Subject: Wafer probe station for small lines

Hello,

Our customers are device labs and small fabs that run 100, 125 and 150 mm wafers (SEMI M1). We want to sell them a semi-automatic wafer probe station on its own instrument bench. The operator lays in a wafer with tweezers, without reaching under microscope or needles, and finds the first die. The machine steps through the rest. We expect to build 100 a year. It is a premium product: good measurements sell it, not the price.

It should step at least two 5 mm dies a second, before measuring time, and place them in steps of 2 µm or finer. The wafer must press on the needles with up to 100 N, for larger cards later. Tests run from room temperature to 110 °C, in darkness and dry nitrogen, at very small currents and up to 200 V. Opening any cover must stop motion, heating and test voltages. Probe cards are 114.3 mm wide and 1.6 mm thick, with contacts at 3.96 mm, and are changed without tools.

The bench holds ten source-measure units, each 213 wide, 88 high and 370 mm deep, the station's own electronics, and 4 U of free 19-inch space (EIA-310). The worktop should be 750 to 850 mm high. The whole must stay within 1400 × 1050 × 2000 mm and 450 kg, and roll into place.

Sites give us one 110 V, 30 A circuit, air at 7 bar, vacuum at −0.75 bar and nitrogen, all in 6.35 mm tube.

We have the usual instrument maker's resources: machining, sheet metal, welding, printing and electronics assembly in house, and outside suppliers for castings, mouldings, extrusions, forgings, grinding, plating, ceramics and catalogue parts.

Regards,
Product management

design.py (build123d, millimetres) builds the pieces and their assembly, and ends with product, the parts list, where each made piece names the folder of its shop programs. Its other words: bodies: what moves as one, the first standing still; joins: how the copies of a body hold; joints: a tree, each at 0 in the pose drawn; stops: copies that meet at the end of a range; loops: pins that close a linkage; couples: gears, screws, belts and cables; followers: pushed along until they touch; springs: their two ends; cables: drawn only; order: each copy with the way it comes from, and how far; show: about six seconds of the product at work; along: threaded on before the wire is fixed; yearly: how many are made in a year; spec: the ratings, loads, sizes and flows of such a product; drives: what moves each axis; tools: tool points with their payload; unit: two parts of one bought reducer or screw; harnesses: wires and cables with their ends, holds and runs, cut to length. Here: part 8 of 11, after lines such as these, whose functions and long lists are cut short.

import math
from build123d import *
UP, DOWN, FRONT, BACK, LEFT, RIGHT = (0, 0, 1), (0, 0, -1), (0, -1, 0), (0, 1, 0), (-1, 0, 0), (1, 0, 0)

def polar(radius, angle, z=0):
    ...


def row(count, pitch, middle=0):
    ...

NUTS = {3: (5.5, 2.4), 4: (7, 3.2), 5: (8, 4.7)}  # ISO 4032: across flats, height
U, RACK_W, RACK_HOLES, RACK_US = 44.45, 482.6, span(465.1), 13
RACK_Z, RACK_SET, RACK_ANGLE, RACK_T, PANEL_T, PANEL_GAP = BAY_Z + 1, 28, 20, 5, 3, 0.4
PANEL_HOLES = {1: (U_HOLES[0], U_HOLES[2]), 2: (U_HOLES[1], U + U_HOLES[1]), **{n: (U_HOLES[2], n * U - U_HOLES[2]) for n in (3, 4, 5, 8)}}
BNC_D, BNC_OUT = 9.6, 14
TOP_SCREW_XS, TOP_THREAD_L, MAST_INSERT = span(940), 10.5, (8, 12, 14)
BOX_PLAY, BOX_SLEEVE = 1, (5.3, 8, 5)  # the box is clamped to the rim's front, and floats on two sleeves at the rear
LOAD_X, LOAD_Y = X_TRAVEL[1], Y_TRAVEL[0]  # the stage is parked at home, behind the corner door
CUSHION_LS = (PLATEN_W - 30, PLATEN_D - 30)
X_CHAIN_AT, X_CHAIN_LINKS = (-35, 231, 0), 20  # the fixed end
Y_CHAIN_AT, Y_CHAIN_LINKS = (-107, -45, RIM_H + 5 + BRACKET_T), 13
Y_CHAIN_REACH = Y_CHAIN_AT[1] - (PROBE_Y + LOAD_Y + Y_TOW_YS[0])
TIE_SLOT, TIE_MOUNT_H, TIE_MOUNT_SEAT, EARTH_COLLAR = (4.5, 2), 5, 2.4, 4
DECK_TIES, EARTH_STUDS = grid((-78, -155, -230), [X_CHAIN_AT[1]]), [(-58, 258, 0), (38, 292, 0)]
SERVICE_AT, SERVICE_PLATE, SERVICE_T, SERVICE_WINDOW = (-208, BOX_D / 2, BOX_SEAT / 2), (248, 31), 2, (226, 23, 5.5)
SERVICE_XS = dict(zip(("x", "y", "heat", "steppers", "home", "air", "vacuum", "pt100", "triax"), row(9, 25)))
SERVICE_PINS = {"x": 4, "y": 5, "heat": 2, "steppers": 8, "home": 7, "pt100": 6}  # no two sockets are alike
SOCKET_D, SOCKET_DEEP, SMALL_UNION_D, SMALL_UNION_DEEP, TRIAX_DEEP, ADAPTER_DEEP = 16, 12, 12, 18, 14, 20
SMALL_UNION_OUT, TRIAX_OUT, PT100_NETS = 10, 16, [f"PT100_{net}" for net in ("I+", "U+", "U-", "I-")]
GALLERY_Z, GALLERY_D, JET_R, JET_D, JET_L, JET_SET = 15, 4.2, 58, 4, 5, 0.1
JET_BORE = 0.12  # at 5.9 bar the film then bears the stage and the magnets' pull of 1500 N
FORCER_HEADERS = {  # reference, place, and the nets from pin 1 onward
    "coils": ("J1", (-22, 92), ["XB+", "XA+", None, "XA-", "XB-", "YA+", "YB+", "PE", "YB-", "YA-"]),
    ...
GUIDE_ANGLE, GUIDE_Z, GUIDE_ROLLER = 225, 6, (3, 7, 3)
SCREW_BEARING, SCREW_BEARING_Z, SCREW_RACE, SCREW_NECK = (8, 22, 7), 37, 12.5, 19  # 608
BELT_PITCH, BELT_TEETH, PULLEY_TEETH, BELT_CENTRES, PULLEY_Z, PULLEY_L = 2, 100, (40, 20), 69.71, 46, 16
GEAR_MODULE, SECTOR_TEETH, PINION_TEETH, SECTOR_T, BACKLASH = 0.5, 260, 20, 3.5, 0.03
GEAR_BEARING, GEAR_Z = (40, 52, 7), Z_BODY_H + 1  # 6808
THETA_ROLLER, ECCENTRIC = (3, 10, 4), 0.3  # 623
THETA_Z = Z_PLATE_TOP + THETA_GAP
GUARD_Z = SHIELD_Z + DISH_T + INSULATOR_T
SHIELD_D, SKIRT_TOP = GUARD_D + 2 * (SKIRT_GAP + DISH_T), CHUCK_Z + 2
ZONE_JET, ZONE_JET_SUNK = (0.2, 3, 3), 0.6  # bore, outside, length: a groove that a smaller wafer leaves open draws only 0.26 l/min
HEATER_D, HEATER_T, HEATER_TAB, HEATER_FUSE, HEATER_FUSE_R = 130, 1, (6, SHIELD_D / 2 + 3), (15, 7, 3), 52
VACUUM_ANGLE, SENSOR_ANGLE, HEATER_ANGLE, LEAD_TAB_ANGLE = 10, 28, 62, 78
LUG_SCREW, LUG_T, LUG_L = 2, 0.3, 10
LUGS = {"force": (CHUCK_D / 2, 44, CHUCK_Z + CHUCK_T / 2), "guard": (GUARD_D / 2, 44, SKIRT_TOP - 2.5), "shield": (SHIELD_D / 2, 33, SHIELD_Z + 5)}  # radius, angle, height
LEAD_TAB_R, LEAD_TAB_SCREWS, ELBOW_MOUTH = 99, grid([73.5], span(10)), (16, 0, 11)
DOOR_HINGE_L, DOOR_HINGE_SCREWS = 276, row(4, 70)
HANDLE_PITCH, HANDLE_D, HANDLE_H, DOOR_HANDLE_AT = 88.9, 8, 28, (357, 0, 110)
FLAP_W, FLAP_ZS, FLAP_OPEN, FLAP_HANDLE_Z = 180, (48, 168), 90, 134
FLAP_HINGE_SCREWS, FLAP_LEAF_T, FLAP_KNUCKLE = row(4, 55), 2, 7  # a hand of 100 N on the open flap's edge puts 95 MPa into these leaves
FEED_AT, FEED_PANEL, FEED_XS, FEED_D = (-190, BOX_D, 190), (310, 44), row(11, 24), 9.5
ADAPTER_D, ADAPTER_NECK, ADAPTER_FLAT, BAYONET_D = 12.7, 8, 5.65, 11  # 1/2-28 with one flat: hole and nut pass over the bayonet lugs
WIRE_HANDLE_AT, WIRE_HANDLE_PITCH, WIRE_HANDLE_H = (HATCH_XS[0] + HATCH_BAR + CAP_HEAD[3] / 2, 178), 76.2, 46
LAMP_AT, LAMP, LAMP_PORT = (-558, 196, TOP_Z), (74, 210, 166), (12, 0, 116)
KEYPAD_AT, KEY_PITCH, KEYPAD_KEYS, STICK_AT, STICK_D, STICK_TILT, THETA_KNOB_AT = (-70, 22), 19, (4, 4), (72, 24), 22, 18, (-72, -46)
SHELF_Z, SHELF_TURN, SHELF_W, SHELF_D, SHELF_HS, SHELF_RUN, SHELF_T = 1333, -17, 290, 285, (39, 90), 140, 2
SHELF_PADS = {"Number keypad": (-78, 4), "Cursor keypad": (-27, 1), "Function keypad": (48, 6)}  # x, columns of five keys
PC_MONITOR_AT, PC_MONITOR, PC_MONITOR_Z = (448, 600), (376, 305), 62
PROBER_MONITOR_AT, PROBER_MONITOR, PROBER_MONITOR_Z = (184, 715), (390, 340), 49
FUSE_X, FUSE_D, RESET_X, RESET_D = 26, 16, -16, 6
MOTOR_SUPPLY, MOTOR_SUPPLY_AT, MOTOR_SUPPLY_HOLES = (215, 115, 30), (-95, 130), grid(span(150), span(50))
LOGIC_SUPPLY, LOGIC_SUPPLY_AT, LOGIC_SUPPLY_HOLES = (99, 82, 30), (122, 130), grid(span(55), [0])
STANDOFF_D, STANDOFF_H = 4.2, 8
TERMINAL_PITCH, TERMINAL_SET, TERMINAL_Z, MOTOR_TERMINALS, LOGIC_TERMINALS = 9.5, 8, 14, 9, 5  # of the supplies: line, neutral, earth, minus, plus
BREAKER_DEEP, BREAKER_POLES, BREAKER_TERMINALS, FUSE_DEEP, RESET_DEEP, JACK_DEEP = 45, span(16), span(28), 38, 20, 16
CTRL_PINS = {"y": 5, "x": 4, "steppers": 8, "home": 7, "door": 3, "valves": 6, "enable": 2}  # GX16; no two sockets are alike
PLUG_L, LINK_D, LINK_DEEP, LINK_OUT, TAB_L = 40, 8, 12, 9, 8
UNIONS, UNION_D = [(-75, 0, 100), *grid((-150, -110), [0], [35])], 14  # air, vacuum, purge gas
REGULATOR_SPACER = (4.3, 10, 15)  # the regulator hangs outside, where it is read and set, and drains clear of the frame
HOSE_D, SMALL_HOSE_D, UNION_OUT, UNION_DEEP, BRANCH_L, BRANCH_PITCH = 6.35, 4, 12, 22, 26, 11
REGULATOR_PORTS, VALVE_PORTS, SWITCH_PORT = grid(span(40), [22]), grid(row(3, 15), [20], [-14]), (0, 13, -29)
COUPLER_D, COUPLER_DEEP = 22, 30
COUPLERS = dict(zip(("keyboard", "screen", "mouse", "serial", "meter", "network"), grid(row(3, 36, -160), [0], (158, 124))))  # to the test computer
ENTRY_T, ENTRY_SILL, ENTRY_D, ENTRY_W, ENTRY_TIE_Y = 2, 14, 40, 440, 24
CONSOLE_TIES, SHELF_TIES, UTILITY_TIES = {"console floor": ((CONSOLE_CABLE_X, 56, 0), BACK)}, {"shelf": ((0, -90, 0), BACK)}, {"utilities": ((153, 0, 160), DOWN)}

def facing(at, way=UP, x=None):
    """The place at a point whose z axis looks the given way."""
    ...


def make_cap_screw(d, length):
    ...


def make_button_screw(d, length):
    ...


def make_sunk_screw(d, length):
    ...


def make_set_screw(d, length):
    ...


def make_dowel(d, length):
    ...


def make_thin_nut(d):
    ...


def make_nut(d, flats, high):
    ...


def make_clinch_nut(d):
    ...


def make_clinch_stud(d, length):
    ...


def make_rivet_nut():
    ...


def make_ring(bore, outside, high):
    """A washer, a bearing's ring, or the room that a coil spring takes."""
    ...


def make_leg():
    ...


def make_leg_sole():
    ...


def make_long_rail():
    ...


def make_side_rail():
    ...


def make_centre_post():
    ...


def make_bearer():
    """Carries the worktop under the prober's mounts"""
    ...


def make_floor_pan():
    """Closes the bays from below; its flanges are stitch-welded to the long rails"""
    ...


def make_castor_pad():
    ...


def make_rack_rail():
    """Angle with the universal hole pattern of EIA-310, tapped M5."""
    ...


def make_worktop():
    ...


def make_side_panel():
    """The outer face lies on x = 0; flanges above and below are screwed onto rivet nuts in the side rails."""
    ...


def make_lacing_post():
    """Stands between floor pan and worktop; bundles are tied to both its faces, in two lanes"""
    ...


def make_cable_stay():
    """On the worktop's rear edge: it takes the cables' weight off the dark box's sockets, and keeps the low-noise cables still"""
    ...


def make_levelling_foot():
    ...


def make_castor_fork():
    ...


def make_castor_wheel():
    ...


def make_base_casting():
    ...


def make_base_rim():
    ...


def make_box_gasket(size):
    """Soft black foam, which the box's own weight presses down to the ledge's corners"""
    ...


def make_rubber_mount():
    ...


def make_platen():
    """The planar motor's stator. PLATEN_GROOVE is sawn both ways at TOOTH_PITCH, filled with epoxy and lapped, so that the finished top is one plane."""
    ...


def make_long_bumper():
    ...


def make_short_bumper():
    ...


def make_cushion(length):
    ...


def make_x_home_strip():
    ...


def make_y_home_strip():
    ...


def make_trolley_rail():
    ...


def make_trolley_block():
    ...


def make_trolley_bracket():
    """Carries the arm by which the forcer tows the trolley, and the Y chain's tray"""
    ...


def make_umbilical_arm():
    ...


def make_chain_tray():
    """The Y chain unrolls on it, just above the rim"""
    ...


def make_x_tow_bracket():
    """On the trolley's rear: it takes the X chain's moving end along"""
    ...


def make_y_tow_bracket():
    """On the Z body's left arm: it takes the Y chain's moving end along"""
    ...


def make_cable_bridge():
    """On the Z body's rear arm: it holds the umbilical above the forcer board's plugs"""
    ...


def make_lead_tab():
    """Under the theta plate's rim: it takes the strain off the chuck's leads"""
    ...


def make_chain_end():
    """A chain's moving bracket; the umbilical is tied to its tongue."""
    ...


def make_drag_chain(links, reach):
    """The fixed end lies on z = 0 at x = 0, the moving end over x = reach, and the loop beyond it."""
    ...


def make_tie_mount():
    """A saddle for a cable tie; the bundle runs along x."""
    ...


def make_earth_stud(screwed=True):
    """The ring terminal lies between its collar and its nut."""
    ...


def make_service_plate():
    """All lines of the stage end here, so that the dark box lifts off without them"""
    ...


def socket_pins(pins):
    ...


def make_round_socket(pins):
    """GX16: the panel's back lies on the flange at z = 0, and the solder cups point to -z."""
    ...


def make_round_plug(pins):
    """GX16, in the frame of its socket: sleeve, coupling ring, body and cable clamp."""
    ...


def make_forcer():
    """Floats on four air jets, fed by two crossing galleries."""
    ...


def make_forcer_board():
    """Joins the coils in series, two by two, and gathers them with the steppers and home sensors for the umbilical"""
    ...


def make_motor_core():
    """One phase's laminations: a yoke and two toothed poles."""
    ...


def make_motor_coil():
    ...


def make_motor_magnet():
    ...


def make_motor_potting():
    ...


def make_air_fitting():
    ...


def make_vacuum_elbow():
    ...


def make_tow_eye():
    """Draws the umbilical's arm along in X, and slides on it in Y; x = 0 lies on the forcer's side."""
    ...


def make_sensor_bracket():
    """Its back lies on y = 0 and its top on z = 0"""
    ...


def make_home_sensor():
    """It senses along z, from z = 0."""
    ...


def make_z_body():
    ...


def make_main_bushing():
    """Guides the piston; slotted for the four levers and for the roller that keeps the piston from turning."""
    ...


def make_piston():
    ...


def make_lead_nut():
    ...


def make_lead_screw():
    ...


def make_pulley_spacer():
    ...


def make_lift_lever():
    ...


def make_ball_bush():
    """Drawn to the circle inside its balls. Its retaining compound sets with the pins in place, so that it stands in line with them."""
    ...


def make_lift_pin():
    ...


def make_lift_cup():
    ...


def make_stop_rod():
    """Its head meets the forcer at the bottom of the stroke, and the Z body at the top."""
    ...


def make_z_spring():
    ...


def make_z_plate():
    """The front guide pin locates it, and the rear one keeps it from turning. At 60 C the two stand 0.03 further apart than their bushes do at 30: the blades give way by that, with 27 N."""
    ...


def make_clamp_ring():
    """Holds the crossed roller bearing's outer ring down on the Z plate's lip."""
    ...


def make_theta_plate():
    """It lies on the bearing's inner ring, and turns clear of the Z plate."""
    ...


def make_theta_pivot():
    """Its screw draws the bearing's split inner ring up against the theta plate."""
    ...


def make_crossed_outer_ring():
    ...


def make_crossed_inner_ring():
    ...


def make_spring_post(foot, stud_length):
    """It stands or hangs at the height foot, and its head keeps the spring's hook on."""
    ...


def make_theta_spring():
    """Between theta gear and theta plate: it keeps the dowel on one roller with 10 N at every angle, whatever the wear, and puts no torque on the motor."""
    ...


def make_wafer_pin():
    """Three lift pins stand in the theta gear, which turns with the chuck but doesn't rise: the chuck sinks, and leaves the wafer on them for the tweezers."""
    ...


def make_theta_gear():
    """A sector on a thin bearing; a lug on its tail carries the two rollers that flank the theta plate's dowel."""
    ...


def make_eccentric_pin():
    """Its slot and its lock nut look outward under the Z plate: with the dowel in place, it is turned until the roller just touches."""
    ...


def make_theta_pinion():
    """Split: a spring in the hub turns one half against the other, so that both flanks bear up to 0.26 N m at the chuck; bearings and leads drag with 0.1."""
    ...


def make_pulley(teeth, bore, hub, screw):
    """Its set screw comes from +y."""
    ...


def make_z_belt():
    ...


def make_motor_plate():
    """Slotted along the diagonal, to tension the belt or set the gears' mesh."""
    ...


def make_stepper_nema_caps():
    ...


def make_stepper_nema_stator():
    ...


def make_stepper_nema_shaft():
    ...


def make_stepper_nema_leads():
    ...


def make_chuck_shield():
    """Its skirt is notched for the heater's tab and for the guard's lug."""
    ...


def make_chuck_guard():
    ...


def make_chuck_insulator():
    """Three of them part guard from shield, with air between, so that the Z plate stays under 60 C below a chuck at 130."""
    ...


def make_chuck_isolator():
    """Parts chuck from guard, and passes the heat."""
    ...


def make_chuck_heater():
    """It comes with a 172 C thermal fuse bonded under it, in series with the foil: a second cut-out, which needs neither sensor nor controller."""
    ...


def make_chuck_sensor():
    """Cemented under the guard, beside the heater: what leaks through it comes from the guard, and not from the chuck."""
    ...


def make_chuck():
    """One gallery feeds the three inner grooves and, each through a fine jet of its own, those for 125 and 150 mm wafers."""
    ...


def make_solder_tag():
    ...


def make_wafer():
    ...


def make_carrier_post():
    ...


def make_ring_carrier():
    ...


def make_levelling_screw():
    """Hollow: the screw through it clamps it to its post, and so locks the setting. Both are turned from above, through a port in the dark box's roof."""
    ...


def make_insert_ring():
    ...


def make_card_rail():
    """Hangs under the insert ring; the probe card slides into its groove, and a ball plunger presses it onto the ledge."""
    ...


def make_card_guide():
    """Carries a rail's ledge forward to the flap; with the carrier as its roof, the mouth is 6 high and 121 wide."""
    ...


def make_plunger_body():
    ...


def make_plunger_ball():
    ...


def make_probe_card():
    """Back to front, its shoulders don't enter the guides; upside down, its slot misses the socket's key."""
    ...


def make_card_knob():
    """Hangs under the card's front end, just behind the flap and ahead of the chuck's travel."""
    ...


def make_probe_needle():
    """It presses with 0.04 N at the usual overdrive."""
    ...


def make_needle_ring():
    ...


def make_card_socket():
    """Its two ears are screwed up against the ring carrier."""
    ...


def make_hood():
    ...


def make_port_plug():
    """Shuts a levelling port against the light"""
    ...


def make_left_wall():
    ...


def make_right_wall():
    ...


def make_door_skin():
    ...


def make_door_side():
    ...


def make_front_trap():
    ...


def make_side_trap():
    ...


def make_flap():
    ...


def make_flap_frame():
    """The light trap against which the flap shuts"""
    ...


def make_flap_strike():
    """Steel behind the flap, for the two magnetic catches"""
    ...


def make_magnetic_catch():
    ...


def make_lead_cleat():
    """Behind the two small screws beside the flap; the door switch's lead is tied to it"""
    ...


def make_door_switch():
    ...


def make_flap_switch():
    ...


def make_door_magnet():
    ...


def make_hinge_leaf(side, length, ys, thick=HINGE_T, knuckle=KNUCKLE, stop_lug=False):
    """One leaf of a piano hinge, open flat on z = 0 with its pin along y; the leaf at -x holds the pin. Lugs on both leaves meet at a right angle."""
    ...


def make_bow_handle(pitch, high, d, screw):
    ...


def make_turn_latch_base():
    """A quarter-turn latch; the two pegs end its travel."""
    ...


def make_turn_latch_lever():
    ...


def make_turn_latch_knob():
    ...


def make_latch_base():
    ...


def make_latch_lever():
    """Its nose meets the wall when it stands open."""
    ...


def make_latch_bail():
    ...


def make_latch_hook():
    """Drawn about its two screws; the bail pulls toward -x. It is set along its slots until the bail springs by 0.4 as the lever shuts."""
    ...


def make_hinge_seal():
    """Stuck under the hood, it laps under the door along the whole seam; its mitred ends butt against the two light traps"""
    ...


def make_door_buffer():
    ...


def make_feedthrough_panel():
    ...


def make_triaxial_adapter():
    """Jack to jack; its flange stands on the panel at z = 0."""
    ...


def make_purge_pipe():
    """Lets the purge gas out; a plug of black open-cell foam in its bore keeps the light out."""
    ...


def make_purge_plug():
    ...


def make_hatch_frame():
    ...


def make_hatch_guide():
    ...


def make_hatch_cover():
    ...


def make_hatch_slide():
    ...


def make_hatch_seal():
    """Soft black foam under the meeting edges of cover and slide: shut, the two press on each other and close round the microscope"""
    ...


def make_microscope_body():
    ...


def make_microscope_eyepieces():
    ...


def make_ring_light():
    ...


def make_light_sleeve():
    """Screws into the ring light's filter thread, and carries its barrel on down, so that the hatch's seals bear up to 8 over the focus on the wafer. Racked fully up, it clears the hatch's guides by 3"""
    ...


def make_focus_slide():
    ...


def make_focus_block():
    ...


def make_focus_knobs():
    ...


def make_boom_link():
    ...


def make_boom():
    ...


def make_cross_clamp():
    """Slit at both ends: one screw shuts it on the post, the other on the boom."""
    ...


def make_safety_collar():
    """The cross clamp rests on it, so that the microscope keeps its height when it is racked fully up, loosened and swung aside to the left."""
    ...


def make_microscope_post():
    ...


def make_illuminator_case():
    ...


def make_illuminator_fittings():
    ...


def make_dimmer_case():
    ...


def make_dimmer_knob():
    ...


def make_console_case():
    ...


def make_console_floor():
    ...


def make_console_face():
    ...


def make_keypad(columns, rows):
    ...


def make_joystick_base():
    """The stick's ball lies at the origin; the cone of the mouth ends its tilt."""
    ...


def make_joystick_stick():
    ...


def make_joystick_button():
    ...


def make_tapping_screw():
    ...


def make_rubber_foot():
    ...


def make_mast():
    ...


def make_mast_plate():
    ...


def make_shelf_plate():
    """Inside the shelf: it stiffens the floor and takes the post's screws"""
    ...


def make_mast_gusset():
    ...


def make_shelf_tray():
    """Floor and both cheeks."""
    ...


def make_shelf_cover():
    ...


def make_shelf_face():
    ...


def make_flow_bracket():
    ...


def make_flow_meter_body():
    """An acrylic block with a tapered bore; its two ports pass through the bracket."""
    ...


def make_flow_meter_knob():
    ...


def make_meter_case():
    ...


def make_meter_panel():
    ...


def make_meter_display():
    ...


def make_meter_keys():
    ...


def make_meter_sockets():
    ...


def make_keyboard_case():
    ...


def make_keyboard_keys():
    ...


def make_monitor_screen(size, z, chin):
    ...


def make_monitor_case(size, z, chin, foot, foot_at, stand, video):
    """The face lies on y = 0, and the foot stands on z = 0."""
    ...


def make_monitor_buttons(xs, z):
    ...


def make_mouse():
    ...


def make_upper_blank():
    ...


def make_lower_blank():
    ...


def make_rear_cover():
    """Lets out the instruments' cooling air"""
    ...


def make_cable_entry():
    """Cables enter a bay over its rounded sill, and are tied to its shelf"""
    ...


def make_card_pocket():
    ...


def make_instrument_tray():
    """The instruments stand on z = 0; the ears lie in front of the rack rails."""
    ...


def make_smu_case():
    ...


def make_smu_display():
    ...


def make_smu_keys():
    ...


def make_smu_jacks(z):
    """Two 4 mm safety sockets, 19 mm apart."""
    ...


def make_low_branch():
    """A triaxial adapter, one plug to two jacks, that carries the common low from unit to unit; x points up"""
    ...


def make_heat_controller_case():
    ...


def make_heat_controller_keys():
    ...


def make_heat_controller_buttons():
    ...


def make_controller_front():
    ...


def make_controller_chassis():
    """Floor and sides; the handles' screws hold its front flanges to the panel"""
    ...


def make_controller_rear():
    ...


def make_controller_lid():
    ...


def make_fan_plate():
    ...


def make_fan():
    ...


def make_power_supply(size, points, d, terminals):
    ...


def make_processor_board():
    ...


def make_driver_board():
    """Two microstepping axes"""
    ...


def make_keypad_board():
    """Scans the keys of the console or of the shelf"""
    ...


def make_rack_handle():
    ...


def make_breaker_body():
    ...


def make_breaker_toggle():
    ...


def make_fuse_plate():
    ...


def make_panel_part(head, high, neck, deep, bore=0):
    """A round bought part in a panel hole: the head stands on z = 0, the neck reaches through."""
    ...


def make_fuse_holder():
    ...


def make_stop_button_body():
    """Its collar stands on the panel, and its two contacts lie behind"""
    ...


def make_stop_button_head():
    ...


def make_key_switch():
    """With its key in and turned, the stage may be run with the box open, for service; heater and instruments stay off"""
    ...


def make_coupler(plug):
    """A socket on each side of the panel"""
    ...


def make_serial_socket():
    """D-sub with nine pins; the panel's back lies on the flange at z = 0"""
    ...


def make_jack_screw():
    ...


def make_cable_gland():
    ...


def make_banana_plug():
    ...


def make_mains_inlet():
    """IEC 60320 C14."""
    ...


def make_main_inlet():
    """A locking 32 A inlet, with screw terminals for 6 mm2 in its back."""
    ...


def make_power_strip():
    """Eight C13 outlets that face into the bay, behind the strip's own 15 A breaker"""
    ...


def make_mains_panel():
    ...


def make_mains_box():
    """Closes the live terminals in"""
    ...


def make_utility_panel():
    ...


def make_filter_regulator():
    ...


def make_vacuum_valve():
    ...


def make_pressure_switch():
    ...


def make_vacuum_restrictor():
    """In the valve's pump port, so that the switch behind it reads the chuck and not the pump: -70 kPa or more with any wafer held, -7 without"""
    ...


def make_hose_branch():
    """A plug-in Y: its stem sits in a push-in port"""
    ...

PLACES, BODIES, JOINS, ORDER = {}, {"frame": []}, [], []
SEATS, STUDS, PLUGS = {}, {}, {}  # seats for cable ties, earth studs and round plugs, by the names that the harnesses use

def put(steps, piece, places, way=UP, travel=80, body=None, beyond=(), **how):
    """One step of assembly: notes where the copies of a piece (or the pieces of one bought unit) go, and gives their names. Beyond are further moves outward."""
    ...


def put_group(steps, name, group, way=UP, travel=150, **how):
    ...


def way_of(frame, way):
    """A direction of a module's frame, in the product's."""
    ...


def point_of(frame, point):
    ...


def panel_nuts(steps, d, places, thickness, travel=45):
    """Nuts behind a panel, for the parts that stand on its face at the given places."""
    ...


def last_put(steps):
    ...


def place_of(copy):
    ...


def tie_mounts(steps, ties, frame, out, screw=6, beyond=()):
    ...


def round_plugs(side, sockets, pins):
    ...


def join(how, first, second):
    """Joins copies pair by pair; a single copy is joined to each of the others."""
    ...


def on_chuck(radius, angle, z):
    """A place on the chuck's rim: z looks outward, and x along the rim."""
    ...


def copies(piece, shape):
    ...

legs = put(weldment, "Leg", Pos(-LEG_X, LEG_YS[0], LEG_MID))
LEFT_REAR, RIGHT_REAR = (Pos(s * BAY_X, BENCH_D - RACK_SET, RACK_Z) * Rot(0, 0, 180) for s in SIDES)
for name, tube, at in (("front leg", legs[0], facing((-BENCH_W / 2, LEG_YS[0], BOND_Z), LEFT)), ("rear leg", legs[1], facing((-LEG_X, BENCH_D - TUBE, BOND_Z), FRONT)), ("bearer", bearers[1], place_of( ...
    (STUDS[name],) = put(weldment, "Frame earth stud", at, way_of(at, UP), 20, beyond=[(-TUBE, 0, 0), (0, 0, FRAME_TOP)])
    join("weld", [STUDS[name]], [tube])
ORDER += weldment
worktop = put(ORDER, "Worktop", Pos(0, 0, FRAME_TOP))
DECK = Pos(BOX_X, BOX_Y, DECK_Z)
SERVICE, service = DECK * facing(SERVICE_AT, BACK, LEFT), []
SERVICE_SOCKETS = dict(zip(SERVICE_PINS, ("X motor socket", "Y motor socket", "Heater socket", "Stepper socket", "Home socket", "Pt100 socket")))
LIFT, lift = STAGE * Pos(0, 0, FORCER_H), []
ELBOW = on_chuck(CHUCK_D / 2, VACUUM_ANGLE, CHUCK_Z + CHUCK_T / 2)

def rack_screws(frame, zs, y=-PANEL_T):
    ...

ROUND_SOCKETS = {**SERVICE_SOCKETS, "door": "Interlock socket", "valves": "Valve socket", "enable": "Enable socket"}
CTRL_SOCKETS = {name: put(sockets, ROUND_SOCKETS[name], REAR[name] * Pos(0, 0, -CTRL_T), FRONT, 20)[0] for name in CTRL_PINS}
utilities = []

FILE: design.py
for port, at in (("Bulkhead union-1", facing((0, 0, -UNION_DEEP), DOWN, RIGHT)), ("Vacuum valve-1", facing(VALVE_PORTS[1], BACK, UP)), ("Bulkhead union-3", facing((0, 0, -UNION_DEEP), DOWN))):
    join("press", put(utilities, "Hose branch", place_of(port) * at, way_of(place_of(port) * at, UP), 15), [port])  # the port's collet grips its stem
RESTRICTOR = place_of("Vacuum valve-1") * facing(VALVE_PORTS[0], BACK)
join("press", put(utilities, "Vacuum restrictor", RESTRICTOR, way_of(RESTRICTOR, UP), 15), ["Vacuum valve-1"])
COUPLER_KINDS = {"keyboard": "USB-A", "mouse": "USB-A", "meter": "USB-A", "screen": "HDMI", "serial": "RJ45", "network": "RJ45"}
COUPLER_COPIES = {name: put(utilities, f"{plug} coupler", RIGHT_REAR * Pos(0, -PANEL_T) * facing(COUPLERS[name], FRONT, RIGHT), BACK)[0] for name, plug in COUPLER_KINDS.items()}
panel_nuts(utilities, COUPLER_D, [place_of(copy) for copy in COUPLER_COPIES.values()], PANEL_T)
tie_mounts(utilities, UTILITY_TIES, RIGHT_REAR, BACK)
put_group(ORDER, "utilities", utilities, BACK)
rack_screws(RIGHT_REAR, PANEL_HOLES[4])
for bay in (LEFT_REAR, RIGHT_REAR):
    put(ORDER, "Cable entry", bay * Pos(0, 0, (RACK_US - 1) * U), BACK)
    rack_screws(PLACES["Cable entry"][-1], PANEL_HOLES[1], -ENTRY_T)
round_plugs("prober", {name: f"{ROUND_SOCKETS[name]}-1" for name in (*SERVICE_PINS, "door")}, SERVICE_PINS | CTRL_PINS)
round_plugs("controller", CTRL_SOCKETS, CTRL_PINS)
BAYS_OPEN = last_put(ORDER)
join("rests", put(ORDER, ("Illuminator case", "Illuminator fittings"), Pos(LAMP_AT), LEFT)[:1], worktop)  # once the dimmer's cords are tied down beside its place
for bay in (LEFT_REAR, RIGHT_REAR):
    put(ORDER, "Rear cover", bay * Pos(0, 0, 4 * U), BACK)
    rack_screws(bay * Pos(0, 0, 4 * U), PANEL_HOLES[8])

if __name__ == "__main__":
    assembly = Compound(children=[
        *copies("Leg", make_leg()),  # Leg
        *copies("Leg sole", make_leg_sole()),  # Leg sole
        *copies("Long rail", make_long_rail()),  # Long rail
        *copies("Side rail", make_side_rail()),  # Side rail
        *copies("Centre post", make_centre_post()),  # Centre post
        *copies("Bearer", make_bearer()),  # Bearer
        *copies("Floor pan", make_floor_pan()),  # Floor pan
        *copies("Castor pad", make_castor_pad()),  # Castor pad
        *copies("Rack rail", make_rack_rail()),  # Rack rail
        *copies("Worktop", make_worktop()),  # Worktop
        *copies("Mast insert", make_ring(*MAST_INSERT)),  # Mast insert
        *copies("Side panel", make_side_panel()),  # Side panel
        *copies("Lacing post", make_lacing_post()),  # Lacing post
        *copies("Cable stay", make_cable_stay()),  # Cable stay
        *copies("Levelling foot", make_levelling_foot()),  # Levelling foot
        *copies("Castor fork", make_castor_fork()),  # Castor fork
        *copies("Castor wheel", make_castor_wheel()),  # Castor wheel
        *copies("Base casting", make_base_casting()),  # Base casting
        *copies("Base rim", make_base_rim()),  # Base rim
        *copies("Long box gasket", make_box_gasket("Long")),  # Long box gasket
        *copies("Short box gasket", make_box_gasket("Short")),  # Short box gasket
        *copies("Port plug", make_port_plug()),  # Port plug
        *copies("Box sleeve", make_ring(*BOX_SLEEVE)),  # Box sleeve
        *copies("Rubber mount", make_rubber_mount()),  # Rubber mount
        *copies("Platen", make_platen()),  # Platen
        *copies("Long bumper", make_long_bumper()),  # Long bumper
        *copies("Short bumper", make_short_bumper()),  # Short bumper
        *copies("Long cushion", make_cushion(CUSHION_LS[0])),  # Long cushion
        *copies("Short cushion", make_cushion(CUSHION_LS[1])),  # Short cushion
        *copies("X home strip", make_x_home_strip()),  # X home strip
        *copies("Y home strip", make_y_home_strip()),  # Y home strip
        *copies("Trolley rail", make_trolley_rail()),  # Trolley rail
        *copies("Trolley block", make_trolley_block()),  # Trolley block
        *copies("Trolley bracket", make_trolley_bracket()),  # Trolley bracket
        *copies("Umbilical arm", make_umbilical_arm()),  # Umbilical arm
        *copies("Chain tray", make_chain_tray()),  # Chain tray
        *copies("X tow bracket", make_x_tow_bracket()),  # X tow bracket
        *copies("Y tow bracket", make_y_tow_bracket()),  # Y tow bracket
        *copies("Cable bridge", make_cable_bridge()),  # Cable bridge
        *copies("Lead tab", make_lead_tab()),  # Lead tab
        *copies("X chain", make_drag_chain(X_CHAIN_LINKS, LOAD_X)),  # X chain
        *copies("Y chain", make_drag_chain(Y_CHAIN_LINKS, Y_CHAIN_REACH)),  # Y chain
        *copies("Chain end", make_chain_end()),  # Chain end
        *copies("Tie mount", make_tie_mount()),  # Tie mount
        *copies("Earth stud", make_earth_stud()),  # Earth stud
        *copies("Frame earth stud", make_earth_stud(False)),  # Frame earth stud
        *copies("Service plate", make_service_plate()),  # Service plate
        *copies("X motor socket", make_round_socket(SERVICE_PINS["x"])),  # X motor socket
        *copies("Y motor socket", make_round_socket(SERVICE_PINS["y"])),  # Y motor socket
        *copies("Heater socket", make_round_socket(SERVICE_PINS["heat"])),  # Heater socket
        *copies("Stepper socket", make_round_socket(SERVICE_PINS["steppers"])),  # Stepper socket
        *copies("Home socket", make_round_socket(SERVICE_PINS["home"])),  # Home socket
        *copies("Pt100 socket", make_round_socket(SERVICE_PINS["pt100"])),  # Pt100 socket
        *copies("Small bulkhead union", make_panel_part(15, SMALL_UNION_OUT, SMALL_UNION_D, SMALL_UNION_DEEP, SMALL_HOSE_D)),  # Small bulkhead union
        *copies("Forcer", make_forcer()),  # Forcer
        *copies("Forcer board", make_forcer_board()),  # Forcer board
        *copies("Motor core", make_motor_core()),  # Motor core
        *copies("Motor coil", make_motor_coil()),  # Motor coil
        *copies("Motor magnet", make_motor_magnet()),  # Motor magnet
        *copies("Motor potting", make_motor_potting()),  # Motor potting
        *copies("Air jet", make_ring(JET_BORE, JET_D, JET_L)),  # Air jet
        *copies("Air fitting", make_air_fitting()),  # Air fitting
        *copies("Tow eye", make_tow_eye()),  # Tow eye
        *copies("Sensor bracket", make_sensor_bracket()),  # Sensor bracket

        *copies("Home sensor", make_home_sensor()),  # Home sensor
        *copies("Z body", make_z_body()),  # Z body
        *copies("Main bushing", make_main_bushing()),  # Main bushing
        *copies("Piston", make_piston()),  # Piston
        *copies("Lead nut", make_lead_nut()),  # Lead nut
        *copies("Lead screw", make_lead_screw()),  # Lead screw
        *copies("Screw bearing outer", make_ring(SCREW_RACE + 0.06, *SCREW_BEARING[1:])),  # Screw bearing outer
        *copies("Screw bearing inner", make_ring(SCREW_BEARING[0], SCREW_RACE, SCREW_BEARING[2])),  # Screw bearing inner
        *copies("Guide roller", make_ring(*GUIDE_ROLLER)),  # Guide roller
        *copies("Pulley spacer", make_pulley_spacer()),  # Pulley spacer
        *copies("Lift lever", make_lift_lever()),  # Lift lever
        *copies("Ball bush", make_ball_bush()),  # Ball bush
        *copies("Lift pin", make_lift_pin()),  # Lift pin
        *copies("Lift cup", make_lift_cup()),  # Lift cup
        *copies("Stop rod", make_stop_rod()),  # Stop rod
        *copies("Z spring", make_z_spring()),  # Z spring
        *copies("Z plate", make_z_plate()),  # Z plate
        *copies("Theta plate", make_theta_plate()),  # Theta plate
        *copies("Theta pivot", make_theta_pivot()),  # Theta pivot
        *copies("Clamp ring", make_clamp_ring()),  # Clamp ring
        *copies("Theta bearing inner", make_crossed_inner_ring()),  # Theta bearing inner
        *copies("Theta bearing outer", make_crossed_outer_ring()),  # Theta bearing outer
        *copies("Theta gear", make_theta_gear()),  # Theta gear
        *copies("Short spring post", make_spring_post(GEAR_Z + GEAR_BEARING[2], SECTOR_T)),  # Short spring post
        *copies("Long spring post", make_spring_post(THETA_Z, 5)),  # Long spring post
        *copies("Theta spring", make_theta_spring()),  # Theta spring
        *copies("Wafer pin", make_wafer_pin()),  # Wafer pin
        *copies("Eccentric pin", make_eccentric_pin()),  # Eccentric pin
        *copies("Theta roller", make_ring(*THETA_ROLLER)),  # Theta roller
        *copies("Gear bearing inner", make_ring(GEAR_BEARING[0], 46, GEAR_BEARING[2])),  # Gear bearing inner
        *copies("Gear bearing outer", make_ring(46.06, *GEAR_BEARING[1:])),  # Gear bearing outer
        *copies("Theta pinion", make_theta_pinion()),  # Theta pinion
        *copies("Screw pulley", make_pulley(PULLEY_TEETH[0], SCREW_BEARING[0], 18, 4)),  # Screw pulley
        *copies("Motor pulley", make_pulley(PULLEY_TEETH[1], 5, 16, 3)),  # Motor pulley
        *copies("Z belt", make_z_belt()),  # Z belt
        *copies("Motor plate", make_motor_plate()),  # Motor plate
        *copies("Stepper caps", make_stepper_nema_caps()),  # Stepper caps
        *copies("Stepper stator", make_stepper_nema_stator()),  # Stepper stator
        *copies("Stepper leads", make_stepper_nema_leads()),  # Stepper leads
        *copies("Stepper shaft", make_stepper_nema_shaft()),  # Stepper shaft
        *copies("Chuck shield", make_chuck_shield()),  # Chuck shield
        *copies("Chuck insulator", make_chuck_insulator()),  # Chuck insulator
        *copies("Chuck heater", make_chuck_heater()),  # Chuck heater
        *copies("Chuck guard", make_chuck_guard()),  # Chuck guard
        *copies("Chuck isolator", make_chuck_isolator()),  # Chuck isolator
        *copies("Chuck", make_chuck()),  # Chuck
        *copies("Zone jet", make_ring(*ZONE_JET)),  # Zone jet
        *copies("Chuck sensor", make_chuck_sensor()),  # Chuck sensor
        *copies("Vacuum elbow", make_vacuum_elbow()),  # Vacuum elbow
        *copies("Solder tag", make_solder_tag()),  # Solder tag
        *copies("Insulating screw", make_cap_screw(4, 25)),  # Insulating screw
        *copies("Wafer", make_wafer()),  # Wafer
        *copies("Carrier post", make_carrier_post()),  # Carrier post
        *copies("Ring carrier", make_ring_carrier()),  # Ring carrier
        *copies("Levelling screw", make_levelling_screw()),  # Levelling screw
        *copies("Insert ring", make_insert_ring()),  # Insert ring
        *copies("Card rail", make_card_rail()),  # Card rail
        *copies("Card guide", make_card_guide()),  # Card guide
        *copies("Ball plunger body", make_plunger_body()),  # Ball plunger body
        *copies("Ball plunger ball", make_plunger_ball()),  # Ball plunger ball
        *copies("Probe card", make_probe_card()),  # Probe card
        *copies("Card knob", make_card_knob()),  # Card knob
        *copies("Probe needle", make_probe_needle()),  # Probe needle
        *copies("Needle ring", make_needle_ring()),  # Needle ring
        *copies("Card socket", make_card_socket()),  # Card socket
        *copies("Hood", make_hood()),  # Hood
        *copies("Left wall", make_left_wall()),  # Left wall
        *copies("Right wall", make_right_wall()),  # Right wall
        *copies("Door skin", make_door_skin()),  # Door skin
        *copies("Door side", make_door_side()),  # Door side
        *copies("Front trap", make_front_trap()),  # Front trap
        *copies("Side trap", make_side_trap()),  # Side trap
        *copies("Flap", make_flap()),  # Flap
        *copies("Flap frame", make_flap_frame()),  # Flap frame
        *copies("Flap strike", make_flap_strike()),  # Flap strike
        *copies("Feedthrough panel", make_feedthrough_panel()),  # Feedthrough panel
        *copies("Hatch frame", make_hatch_frame()),  # Hatch frame
        *copies("Hatch guide", make_hatch_guide()),  # Hatch guide
        *copies("Hatch cover", make_hatch_cover()),  # Hatch cover
        *copies("Hatch slide", make_hatch_slide()),  # Hatch slide
        *copies("Hatch seal", make_hatch_seal()),  # Hatch seal
        *copies("Magnetic catch", make_magnetic_catch()),  # Magnetic catch
        *copies("Lead cleat", make_lead_cleat()),  # Lead cleat
        *copies("Door switch", make_door_switch()),  # Door switch
        *copies("Flap switch", make_flap_switch()),  # Flap switch
        *copies("Hatch switch", make_flap_switch()),  # Hatch switch
        *copies("Door magnet", make_door_magnet()),  # Door magnet
        *copies("Hinge seal", make_hinge_seal()),  # Hinge seal
        *copies("Door buffer", make_door_buffer()),  # Door buffer
        *copies("Door hinge fixed leaf", make_hinge_leaf(-1, DOOR_HINGE_L, DOOR_HINGE_SCREWS)),  # Door hinge fixed leaf
        *copies("Door hinge moving leaf", make_hinge_leaf(1, DOOR_HINGE_L, DOOR_HINGE_SCREWS)),  # Door hinge moving leaf
        *copies("Flap hinge fixed leaf", make_hinge_leaf(-1, FLAP_W, FLAP_HINGE_SCREWS, FLAP_LEAF_T, FLAP_KNUCKLE, True)),  # Flap hinge fixed leaf
        *copies("Flap hinge moving leaf", make_hinge_leaf(1, FLAP_W, FLAP_HINGE_SCREWS, FLAP_LEAF_T, FLAP_KNUCKLE, True)),  # Flap hinge moving leaf
        *copies("Bow handle", make_bow_handle(HANDLE_PITCH, HANDLE_H, HANDLE_D, 4)),  # Bow handle
        *copies("Wire handle", make_bow_handle(WIRE_HANDLE_PITCH, WIRE_HANDLE_H, 5, 3)),  # Wire handle
        *copies("Turn latch base", make_turn_latch_base()),  # Turn latch base
        *copies("Turn latch lever", make_turn_latch_lever()),  # Turn latch lever
        *copies("Turn latch knob", make_turn_latch_knob()),  # Turn latch knob
        *copies("Latch base", make_latch_base()),  # Latch base
        *copies("Latch lever", make_latch_lever()),  # Latch lever
        *copies("Latch bail", make_latch_bail()),  # Latch bail
        *copies("Latch hook", make_latch_hook()),  # Latch hook
        *copies("Triaxial socket", make_panel_part(14, TRIAX_OUT, FEED_D, TRIAX_DEEP, 3)),  # Triaxial socket
        *copies("Triaxial adapter", make_triaxial_adapter()),  # Triaxial adapter
        *copies("Interlock socket", make_round_socket(3)),  # Interlock socket
        *copies("Socket nut", make_thin_nut(FEED_D)),  # Socket nut
        *copies("Adapter nut", make_thin_nut(ADAPTER_D)),  # Adapter nut
        *copies("Purge pipe", make_purge_pipe()),  # Purge pipe
        *copies("Purge plug", make_purge_plug()),  # Purge plug
        *copies("Microscope post", make_microscope_post()),  # Microscope post
        *copies("Cross clamp", make_cross_clamp()),  # Cross clamp
        *copies("Safety collar", make_safety_collar()),  # Safety collar
        *copies("Boom", make_boom()),  # Boom
        *copies("Boom link", make_boom_link()),  # Boom link
        *copies("Boom washer", make_ring(10.5, 30, 2.5)),  # Boom washer
        *copies("Focus block", make_focus_block()),  # Focus block
        *copies("Focus slide", make_focus_slide()),  # Focus slide
        *copies("Focus knobs", make_focus_knobs()),  # Focus knobs
        *copies("Microscope body", make_microscope_body()),  # Microscope body
        *copies("Microscope eyepieces", make_microscope_eyepieces()),  # Microscope eyepieces
        *copies("Ring light", make_ring_light()),  # Ring light
        *copies("Light sleeve", make_light_sleeve()),  # Light sleeve
        *copies("Illuminator case", make_illuminator_case()),  # Illuminator case
        *copies("Illuminator fittings", make_illuminator_fittings()),  # Illuminator fittings
        *copies("Dimmer case", make_dimmer_case()),  # Dimmer case
        *copies("Dimmer knob", make_dimmer_knob()),  # Dimmer knob
        *copies("Console case", make_console_case()),  # Console case
        *copies("Console floor", make_console_floor()),  # Console floor
        *copies("Console face", make_console_face()),  # Console face
        *copies("Console keypad", make_keypad(*KEYPAD_KEYS)),  # Console keypad
        *copies("Theta knob", make_panel_part(20, 15, 10, 18)),  # Theta knob
        *copies("Joystick base", make_joystick_base()),  # Joystick base
        *copies("Joystick stick", make_joystick_stick()),  # Joystick stick
        *copies("Joystick button", make_joystick_button()),  # Joystick button
        *copies("Tapping screw", make_tapping_screw()),  # Tapping screw
        *copies("Rubber foot", make_rubber_foot()),  # Rubber foot
        *copies("Mast", make_mast()),  # Mast
        *copies("Mast plate", make_mast_plate()),  # Mast plate
        *copies("Mast gusset", make_mast_gusset()),  # Mast gusset
        *copies("Shelf plate", make_shelf_plate()),  # Shelf plate
        *copies("Shelf tray", make_shelf_tray()),  # Shelf tray
        *copies("Shelf cover", make_shelf_cover()),  # Shelf cover
        *copies("Shelf face", make_shelf_face()),  # Shelf face
        *copies("Number keypad", make_keypad(SHELF_PADS["Number keypad"][1], 5)),  # Number keypad
        *copies("Cursor keypad", make_keypad(SHELF_PADS["Cursor keypad"][1], 5)),  # Cursor keypad
        *copies("Function keypad", make_keypad(SHELF_PADS["Function keypad"][1], 5)),  # Function keypad
        *copies("Flow bracket", make_flow_bracket()),  # Flow bracket
        *copies("Flow meter body", make_flow_meter_body()),  # Flow meter body
        *copies("Flow meter knob", make_flow_meter_knob()),  # Flow meter knob
        *copies("Meter case", make_meter_case()),  # Meter case
        *copies("Meter panel", make_meter_panel()),  # Meter panel
        *copies("Meter display", make_meter_display()),  # Meter display
        *copies("Meter keys", make_meter_keys()),  # Meter keys
        *copies("Meter sockets", make_meter_sockets()),  # Meter sockets
        *copies("Keyboard case", make_keyboard_case()),  # Keyboard case
        *copies("Keyboard keys", make_keyboard_keys()),  # Keyboard keys
        *copies("PC monitor case", make_monitor_case(PC_MONITOR, PC_MONITOR_Z, 30, (200, 130), Pos(0, 42), 84, "HDMI")),  # PC monitor case
        *copies("PC monitor screen", make_monitor_screen(PC_MONITOR, PC_MONITOR_Z, 30)),  # PC monitor screen
        *copies("PC monitor buttons", make_monitor_buttons((160, 174), PC_MONITOR_Z + 18)),  # PC monitor buttons
        *copies("Prober monitor case", make_monitor_case(PROBER_MONITOR, PROBER_MONITOR_Z, 45, (250, 140), Pos(-16, 72) * Rot(0, 0, SHELF_TURN), 140, "BNC")),  # Prober monitor case
        *copies("Prober monitor screen", make_monitor_screen(PROBER_MONITOR, PROBER_MONITOR_Z, 45)),  # Prober monitor screen
        *copies("Prober monitor buttons", make_monitor_buttons((*row(5, 15, -28), 36), PROBER_MONITOR_Z + 26)),  # Prober monitor buttons
        *copies("Mouse", make_mouse()),  # Mouse
        *copies("Instrument tray", make_instrument_tray()),  # Instrument tray
        *copies("SMU case", make_smu_case()),  # SMU case
        *copies("SMU display", make_smu_display()),  # SMU display
        *copies("SMU keys", make_smu_keys()),  # SMU keys
        *copies("SMU high jacks", make_smu_jacks(70)),  # SMU high jacks
        *copies("SMU low jacks", make_smu_jacks(51)),  # SMU low jacks
        *copies("Low branch", make_low_branch()),  # Low branch
        *copies("Heat controller case", make_heat_controller_case()),  # Heat controller case
        *copies("Heat controller keys", make_heat_controller_keys()),  # Heat controller keys
        *copies("Heat controller buttons", make_heat_controller_buttons()),  # Heat controller buttons
        *copies("Upper blank", make_upper_blank()),  # Upper blank
        *copies("Lower blank", make_lower_blank()),  # Lower blank
        *copies("Rear cover", make_rear_cover()),  # Rear cover
        *copies("Cable entry", make_cable_entry()),  # Cable entry
        *copies("Card pocket", make_card_pocket()),  # Card pocket
        *copies("Controller front", make_controller_front()),  # Controller front
        *copies("Controller chassis", make_controller_chassis()),  # Controller chassis
        *copies("Controller rear", make_controller_rear()),  # Controller rear
        *copies("Controller lid", make_controller_lid()),  # Controller lid
        *copies("Fan plate", make_fan_plate()),  # Fan plate
        *copies("Fuse plate", make_fuse_plate()),  # Fuse plate
        *copies("Processor board", make_processor_board()),  # Processor board
        *copies("Driver board", make_driver_board()),  # Driver board
        *copies("Keypad board", make_keypad_board()),  # Keypad board
        *copies("Standoff", make_ring(3, STANDOFF_D, STANDOFF_H)),  # Standoff
        *copies("Fan", make_fan()),  # Fan
        *copies("Motor supply", make_power_supply(MOTOR_SUPPLY, MOTOR_SUPPLY_HOLES, 4, MOTOR_TERMINALS)),  # Motor supply
        *copies("Logic supply", make_power_supply(LOGIC_SUPPLY, LOGIC_SUPPLY_HOLES, 3, LOGIC_TERMINALS)),  # Logic supply
        *copies("Rack handle", make_rack_handle()),  # Rack handle
        *copies("Breaker body", make_breaker_body()),  # Breaker body
        *copies("Breaker toggle", make_breaker_toggle()),  # Breaker toggle
        *copies("Fuse holder", make_fuse_holder()),  # Fuse holder
        *copies("Stop button body", make_stop_button_body()),  # Stop button body
        *copies("Stop button head", make_stop_button_head()),  # Stop button head
        *copies("Reset button", make_panel_part(9, 9, RESET_D, RESET_DEEP)),  # Reset button
        *copies("Earth jack", make_panel_part(12, 5, 8, JACK_DEEP, 4)),  # Earth jack
        *copies("Earth plug", make_banana_plug()),  # Earth plug
        *copies("Mains inlet", make_mains_inlet()),  # Mains inlet
        *copies("Valve socket", make_round_socket(CTRL_PINS["valves"])),  # Valve socket
        *copies("Enable socket", make_round_socket(CTRL_PINS["enable"])),  # Enable socket
        *copies("Link socket", make_panel_part(11, LINK_OUT, LINK_D, LINK_DEEP)),  # Link socket
        *copies("Heat enable socket", make_panel_part(11, LINK_OUT, LINK_D, LINK_DEEP)),  # Heat enable socket
        *copies("Service key switch", make_key_switch()),  # Service key switch
        *copies("Video socket", make_panel_part(12, BNC_OUT, FEED_D, TRIAX_DEEP, 3)),  # Video socket
        *copies("Serial socket", make_serial_socket()),  # Serial socket
        *copies("Jack screw", make_jack_screw()),  # Jack screw
        *copies("Round plug 2", make_round_plug(2)),  # Round plug 2
        *copies("Round plug 3", make_round_plug(3)),  # Round plug 3
        *copies("Round plug 4", make_round_plug(4)),  # Round plug 4
        *copies("Round plug 5", make_round_plug(5)),  # Round plug 5
        *copies("Round plug 6", make_round_plug(6)),  # Round plug 6
        *copies("Round plug 7", make_round_plug(7)),  # Round plug 7
        *copies("Round plug 8", make_round_plug(8)),  # Round plug 8
        *copies("Power strip", make_power_strip()),  # Power strip
        *copies("Mains panel", make_mains_panel()),  # Mains panel
        *copies("Mains box", make_mains_box()),  # Mains box
        *copies("Main inlet", make_main_inlet()),  # Main inlet
        *copies("Main breaker body", make_breaker_body()),  # Main breaker body
        *copies("Main breaker toggle", make_breaker_toggle()),  # Main breaker toggle
        *copies("Cable gland", make_cable_gland()),  # Cable gland
        *copies("Utility panel", make_utility_panel()),  # Utility panel
        *copies("Bulkhead union", make_panel_part(19, UNION_OUT, UNION_D, UNION_DEEP, HOSE_D)),  # Bulkhead union
        *copies("Filter regulator", make_filter_regulator()),  # Filter regulator
        *copies("Regulator spacer", make_ring(*REGULATOR_SPACER)),  # Regulator spacer
        *copies("Vacuum valve", make_vacuum_valve()),  # Vacuum valve
        *copies("Pressure switch", make_pressure_switch()),  # Pressure switch
        *copies("Vacuum switch", make_pressure_switch()),  # Vacuum switch
        *copies("Hose branch", make_hose_branch()),  # Hose branch
        *copies("Vacuum restrictor", make_vacuum_restrictor()),  # Vacuum restrictor
        *copies("USB-A coupler", make_coupler("USB-A")),  # USB-A coupler
        *copies("HDMI coupler", make_coupler("HDMI")),  # HDMI coupler
        *copies("RJ45 coupler", make_coupler("RJ45")),  # RJ45 coupler
        *copies("Button screw M3x5", make_button_screw(3, 5)),  # Button screw M3x5
        *copies("Button screw M3x6", make_button_screw(3, 6)),  # Button screw M3x6
        *copies("Button screw M3x8", make_button_screw(3, 8)),  # Button screw M3x8
        *copies("Button screw M3x10", make_button_screw(3, 10)),  # Button screw M3x10
        *copies("Button screw M3x12", make_button_screw(3, 12)),  # Button screw M3x12
        *copies("Button screw M4x6", make_button_screw(4, 6)),  # Button screw M4x6
        *copies("Button screw M4x8", make_button_screw(4, 8)),  # Button screw M4x8
        *copies("Button screw M4x10", make_button_screw(4, 10)),  # Button screw M4x10
        *copies("Button screw M4x12", make_button_screw(4, 12)),  # Button screw M4x12
        *copies("Button screw M4x16", make_button_screw(4, 16)),  # Button screw M4x16
        *copies("Button screw M5x10", make_button_screw(5, 10)),  # Button screw M5x10
        *copies("Button screw M5x12", make_button_screw(5, 12)),  # Button screw M5x12
        *copies("Button screw M8x10", make_button_screw(8, 10)),  # Button screw M8x10
        *copies("Cap screw M2x3", make_cap_screw(2, 3)),  # Cap screw M2x3
        *copies("Cap screw M3x8", make_cap_screw(3, 8)),  # Cap screw M3x8
        *copies("Cap screw M3x10", make_cap_screw(3, 10)),  # Cap screw M3x10
        *copies("Cap screw M3x22", make_cap_screw(3, 22)),  # Cap screw M3x22
        *copies("Cap screw M4x12", make_cap_screw(4, 12)),  # Cap screw M4x12
        *copies("Cap screw M4x25", make_cap_screw(4, 25)),  # Cap screw M4x25
        *copies("Cap screw M4x45", make_cap_screw(4, 45)),  # Cap screw M4x45
        *copies("Cap screw M6x30", make_cap_screw(6, 30)),  # Cap screw M6x30
        *copies("Cap screw M6x45", make_cap_screw(6, 45)),  # Cap screw M6x45
        *copies("Cap screw M6x50", make_cap_screw(6, 50)),  # Cap screw M6x50
        *copies("Cap screw M8x20", make_cap_screw(8, 20)),  # Cap screw M8x20
        *copies("Cap screw M8x25", make_cap_screw(8, 25)),  # Cap screw M8x25
        *copies("Cap screw M8x40", make_cap_screw(8, 40)),  # Cap screw M8x40
        *copies("Cap screw M10x30", make_cap_screw(10, 30)),  # Cap screw M10x30
        *copies("Set screw M3x5", make_set_screw(3, 5)),  # Set screw M3x5
        *copies("Set screw M4x5", make_set_screw(4, 5)),  # Set screw M4x5
        *copies("Set screw M4x10", make_set_screw(4, 10)),  # Set screw M4x10
        *copies("Set screw M5x5", make_set_screw(5, 5)),  # Set screw M5x5
        *copies("Set screw M8x10", make_set_screw(8, 10)),  # Set screw M8x10
        *copies("Sunk screw M3x6", make_sunk_screw(3, 6)),  # Sunk screw M3x6
        *copies("Sunk screw M3x8", make_sunk_screw(3, 8)),  # Sunk screw M3x8
        *copies("Sunk screw M3x16", make_sunk_screw(3, 16)),  # Sunk screw M3x16
        *copies("Sunk screw M4x16", make_sunk_screw(4, 16)),  # Sunk screw M4x16
        *copies("Sunk screw M4x20", make_sunk_screw(4, 20)),  # Sunk screw M4x20
        *copies("Sunk screw M4x25", make_sunk_screw(4, 25)),  # Sunk screw M4x25
        *copies("Sunk screw M4x45", make_sunk_screw(4, 45)),  # Sunk screw M4x45
        *copies("Sunk screw M5x16", make_sunk_screw(5, 16)),  # Sunk screw M5x16
        *copies("Nut M3", make_nut(3, *NUTS[3])),  # Nut M3
        *copies("Nut M4", make_nut(4, *NUTS[4])),  # Nut M4
        *copies("Nut M5", make_nut(5, *NUTS[5])),  # Nut M5
        *copies("Clinch nut M3", make_clinch_nut(3)),  # Clinch nut M3
        *copies("Clinch nut M4", make_clinch_nut(4)),  # Clinch nut M4
        *copies("Clinch stud", make_clinch_stud(3, 8)),  # Clinch stud
        *copies("Rivet nut", make_rivet_nut()),  # Rivet nut
        *copies("Panel nut M5", make_thin_nut(5)),  # Panel nut M5
        *copies("Panel nut M6", make_thin_nut(6)),  # Panel nut M6
        *copies("Panel nut M8", make_thin_nut(8)),  # Panel nut M8
        *copies("Panel nut M10", make_thin_nut(10)),  # Panel nut M10
        *copies("Panel nut M12", make_thin_nut(12)),  # Panel nut M12
        *copies("Panel nut M14", make_thin_nut(14)),  # Panel nut M14
        *copies("Panel nut M16", make_thin_nut(16)),  # Panel nut M16
        *copies("Panel nut M20", make_thin_nut(20)),  # Panel nut M20
        *copies("Panel nut M22", make_thin_nut(22)),  # Panel nut M22
        *copies("Dowel 3x10", make_dowel(3, 10)),  # Dowel 3x10
        *copies("Dowel 3x18", make_dowel(3, 18)),  # Dowel 3x18
        *copies("Dowel 4x30", make_dowel(4, 30)),  # Dowel 4x30
        *copies("Dowel 6x45", make_dowel(6, 45)),  # Dowel 6x45
    ])

# Harnesses inside the dark box


def wire_end(on, by, frame, at, out, **more):
    return {"on": on, "by": by, "at": point_of(frame, at), "out": way_of(frame, out), **more}


def socket_end(on, frame, pins):
    return wire_end(on, "solder", frame, (0, 0, -SOCKET_DEEP), DOWN, pins={str(k + 1): point_of(frame, p) for k, p in enumerate(socket_pins(pins))})


def header(name):
    return {"board": "Forcer board-1", "ref": FORCER_HEADERS[name][0]}


def header_pin(name, net):
    return str(FORCER_HEADERS[name][2].index(net) + 1)


def tie(on, frame, at, along):
    return {"tie": on, "at": point_of(frame, at), "along": way_of(frame, along)}


def led(frame, *points):
    return [point_of(frame, p) for p in points]


PHASE_COLOURS, CORE_COLOURS = ("black", "green", "red", "blue"), ("white", "brown", "green", "yellow", "grey", "pink", "blue", "red")  # cores to DIN 47100
BUNDLE_R, Y_LANE = 6.5, Y_CHAIN_AT[0]
SERVICE_PLACES = {name: SERVICE * Pos(x, 0) for name, x in SERVICE_XS.items()}
STRIP_ANGLE = 62

umbilical = {
    "name": "Umbilical",
    "after": "@x tow",

    "ends": {
        **{name: socket_end(f"{piece}-1", SERVICE_PLACES[name], SERVICE_PINS[name]) for name, piece in SERVICE_SOCKETS.items()},
        **{name: wire_end(f"Small bulkhead union-{k + 1}", "fitting", SERVICE_PLACES[name], (0, 0, SERVICE_T - SMALL_UNION_DEEP), DOWN) for k, name in enumerate(("air", "vacuum"))},
        "triax": wire_end("Triaxial socket-1", "solder", SERVICE_PLACES["triax"], (0, 0, SERVICE_T - TRIAX_DEEP), DOWN),
        "earth": wire_end(STUDS["stage"], "ring M5", DECK * Pos(EARTH_STUDS[0]), (0, 0, EARTH_COLLAR), LEFT, row=UP),
        **{f"{name} plug": header(name) for name in ("coils", "steppers", "home")},
        "forcer": wire_end("Air fitting-1", "fitting", PLACES["Air fitting"][0], (0, 0, 16), UP),
        "chuck": wire_end("Vacuum elbow-1", "fitting", ELBOW, ELBOW_MOUTH, RIGHT),
        "heater": wire_end("Chuck heater-1", "lead", on_chuck(HEATER_TAB[1], HEATER_ANGLE, GUARD_Z - HEATER_T / 2), (0, 0, 0), UP, row=polar(1, HEATER_ANGLE + 90), pitch=3),
        "sensor": wire_end("Chuck sensor-1", "lead", PLACES["Chuck sensor"][0], (0, 0, 0), DOWN),
        "strip": {"by": "strip", "body": "chuck", "at": point_of(LIFT, polar(94, STRIP_ANGLE, SKIRT_TOP + 1)), "along": [*polar(1, STRIP_ANGLE - 100)[:2], 0.6]},
        **{name: wire_end(f"Solder tag-{k + 1}", "solder", on_chuck(*lug), (LUG_L, 0, 1), RIGHT) for k, (name, lug) in enumerate(LUGS.items())},
    },
